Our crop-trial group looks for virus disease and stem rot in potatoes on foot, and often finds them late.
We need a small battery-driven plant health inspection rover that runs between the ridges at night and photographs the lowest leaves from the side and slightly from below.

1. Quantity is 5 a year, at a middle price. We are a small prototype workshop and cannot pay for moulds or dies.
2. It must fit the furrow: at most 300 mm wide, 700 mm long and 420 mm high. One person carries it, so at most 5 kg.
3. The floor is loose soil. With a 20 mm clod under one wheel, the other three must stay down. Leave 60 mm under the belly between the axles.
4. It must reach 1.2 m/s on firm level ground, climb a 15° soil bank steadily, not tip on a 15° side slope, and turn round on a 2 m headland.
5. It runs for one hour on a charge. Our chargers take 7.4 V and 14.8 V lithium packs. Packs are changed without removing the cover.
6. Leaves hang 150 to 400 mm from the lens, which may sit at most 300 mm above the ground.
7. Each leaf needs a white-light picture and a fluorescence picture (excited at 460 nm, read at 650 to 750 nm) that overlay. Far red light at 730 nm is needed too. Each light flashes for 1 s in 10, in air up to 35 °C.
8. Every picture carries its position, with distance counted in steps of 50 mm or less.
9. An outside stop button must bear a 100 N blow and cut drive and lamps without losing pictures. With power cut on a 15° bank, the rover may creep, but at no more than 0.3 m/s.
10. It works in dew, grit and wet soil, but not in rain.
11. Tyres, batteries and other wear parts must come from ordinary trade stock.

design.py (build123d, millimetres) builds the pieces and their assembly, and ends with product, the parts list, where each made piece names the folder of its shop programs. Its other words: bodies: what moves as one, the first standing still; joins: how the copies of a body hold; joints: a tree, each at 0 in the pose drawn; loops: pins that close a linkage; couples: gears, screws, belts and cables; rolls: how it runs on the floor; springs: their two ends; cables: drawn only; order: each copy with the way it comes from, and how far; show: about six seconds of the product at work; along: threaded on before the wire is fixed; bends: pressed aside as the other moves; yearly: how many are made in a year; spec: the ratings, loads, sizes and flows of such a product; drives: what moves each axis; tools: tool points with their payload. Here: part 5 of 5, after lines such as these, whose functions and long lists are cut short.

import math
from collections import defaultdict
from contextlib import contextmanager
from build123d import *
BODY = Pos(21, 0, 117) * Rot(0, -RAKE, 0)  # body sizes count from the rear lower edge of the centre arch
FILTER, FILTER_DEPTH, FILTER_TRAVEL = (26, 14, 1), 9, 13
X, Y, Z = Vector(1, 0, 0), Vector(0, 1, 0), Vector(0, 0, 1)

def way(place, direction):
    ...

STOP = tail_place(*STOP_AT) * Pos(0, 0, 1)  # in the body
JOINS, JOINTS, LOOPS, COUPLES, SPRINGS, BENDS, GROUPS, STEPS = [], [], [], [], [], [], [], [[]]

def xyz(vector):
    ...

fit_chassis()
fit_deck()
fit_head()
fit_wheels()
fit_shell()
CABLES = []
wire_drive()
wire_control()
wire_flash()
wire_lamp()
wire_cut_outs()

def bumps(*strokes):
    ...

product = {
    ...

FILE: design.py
    # Main switch, under the deck's left edge: one pole feeds the 5 V converter, without which the drive's relay is open; the other feeds the flash.
    # Drive pack, 7.4 V, 20 A at stall: XT60, 15 A fuse, 30 A relay and shunt on the control board, T plug, 40 A speed controller, brake relay, motor.
    # The controller reads the shunt: it allows stall current for 1 s, then holds the mean to the motor's 5 A, and drops the relay if that fails.
    # 6 V, 3 A, from the speed controller: steering servo, by way of the throttle and servo sockets.
    # 5.1 V, 5 A, from the control board's converter, behind a 5 A fuse of its own, live during a stop. It carries 3.5 A: controller, both relay coils,
    # odometer, radio, and the computer's 3 A, which feed the camera with its filter changer, and the satellite receiver, by USB.
    # Flash pack, 14.8 V, 6 A for one colour at a time: XT30, 7.5 A fuse, main switch, the shell's plug, stop button, one 32 V 2 A driver a colour,
    # and the beads' 0.7 A driver. Each driver has an enable line; the three share one return. A limiter on the board holds a line down
    # after 4.5 s, or at more than 1 s in 8, and all three while the loop through the heat sinks' four cut-outs is open.
    # Stop button: one contact drops both relays, which cuts motor and servo and shorts the motor as a brake; the other breaks the flash supply.
    # Both contacts go through the shell's plug.
    # No two sockets are alike. 7.4 V: XT60, and VH 2 for the main switch. 6 V: XH 3 servo, XH 4 throttle. 3.3 V: ZH 3 serial.
    # 5.1 V: Micro-Fit 2 computer, PH 2 stop button, PH 3 brake relay, PH 4 odometer, PH 5 radio, PH 6 flash enables and cut-outs.
    "cables": CABLES,
    "order": GROUPS + STEPS[0],
    "show": [
        {"move": {"output": -900, **bumps(-1, -3, -3, -0.5)}, "seconds": 1.3},
        {"move": {"output": -1500, "steering": -39, **bumps(-3, -1, -0.5, -3)}, "seconds": 1.1},
        {"move": {"output": -2100, "steering": 39, **bumps(-1, -2.5, -2.5, -1)}, "seconds": 1.4},
        {"move": {"output": -2400, "steering": 0, **bumps(0, 0, 0, 0)}, "seconds": 0.8},
        {"light": True, "seconds": 0.7}, {"move": {"filter": FILTER_TRAVEL}, "seconds": 0.2}, {"light": True, "seconds": 0.7}],
    "spec": {"grams": 4200,
             "size": [601, 255, 378], "volts": 7.4, "run_hours": 1,
             "loads": [{"joint": "output", "newton_metres": 1.1}, {"joint": "steering", "newton_metres": 2},
                       {"on": "Stop button head-1", "newtons": 100, "way": xyz(way(BODY * STOP, -Z))}]},
}
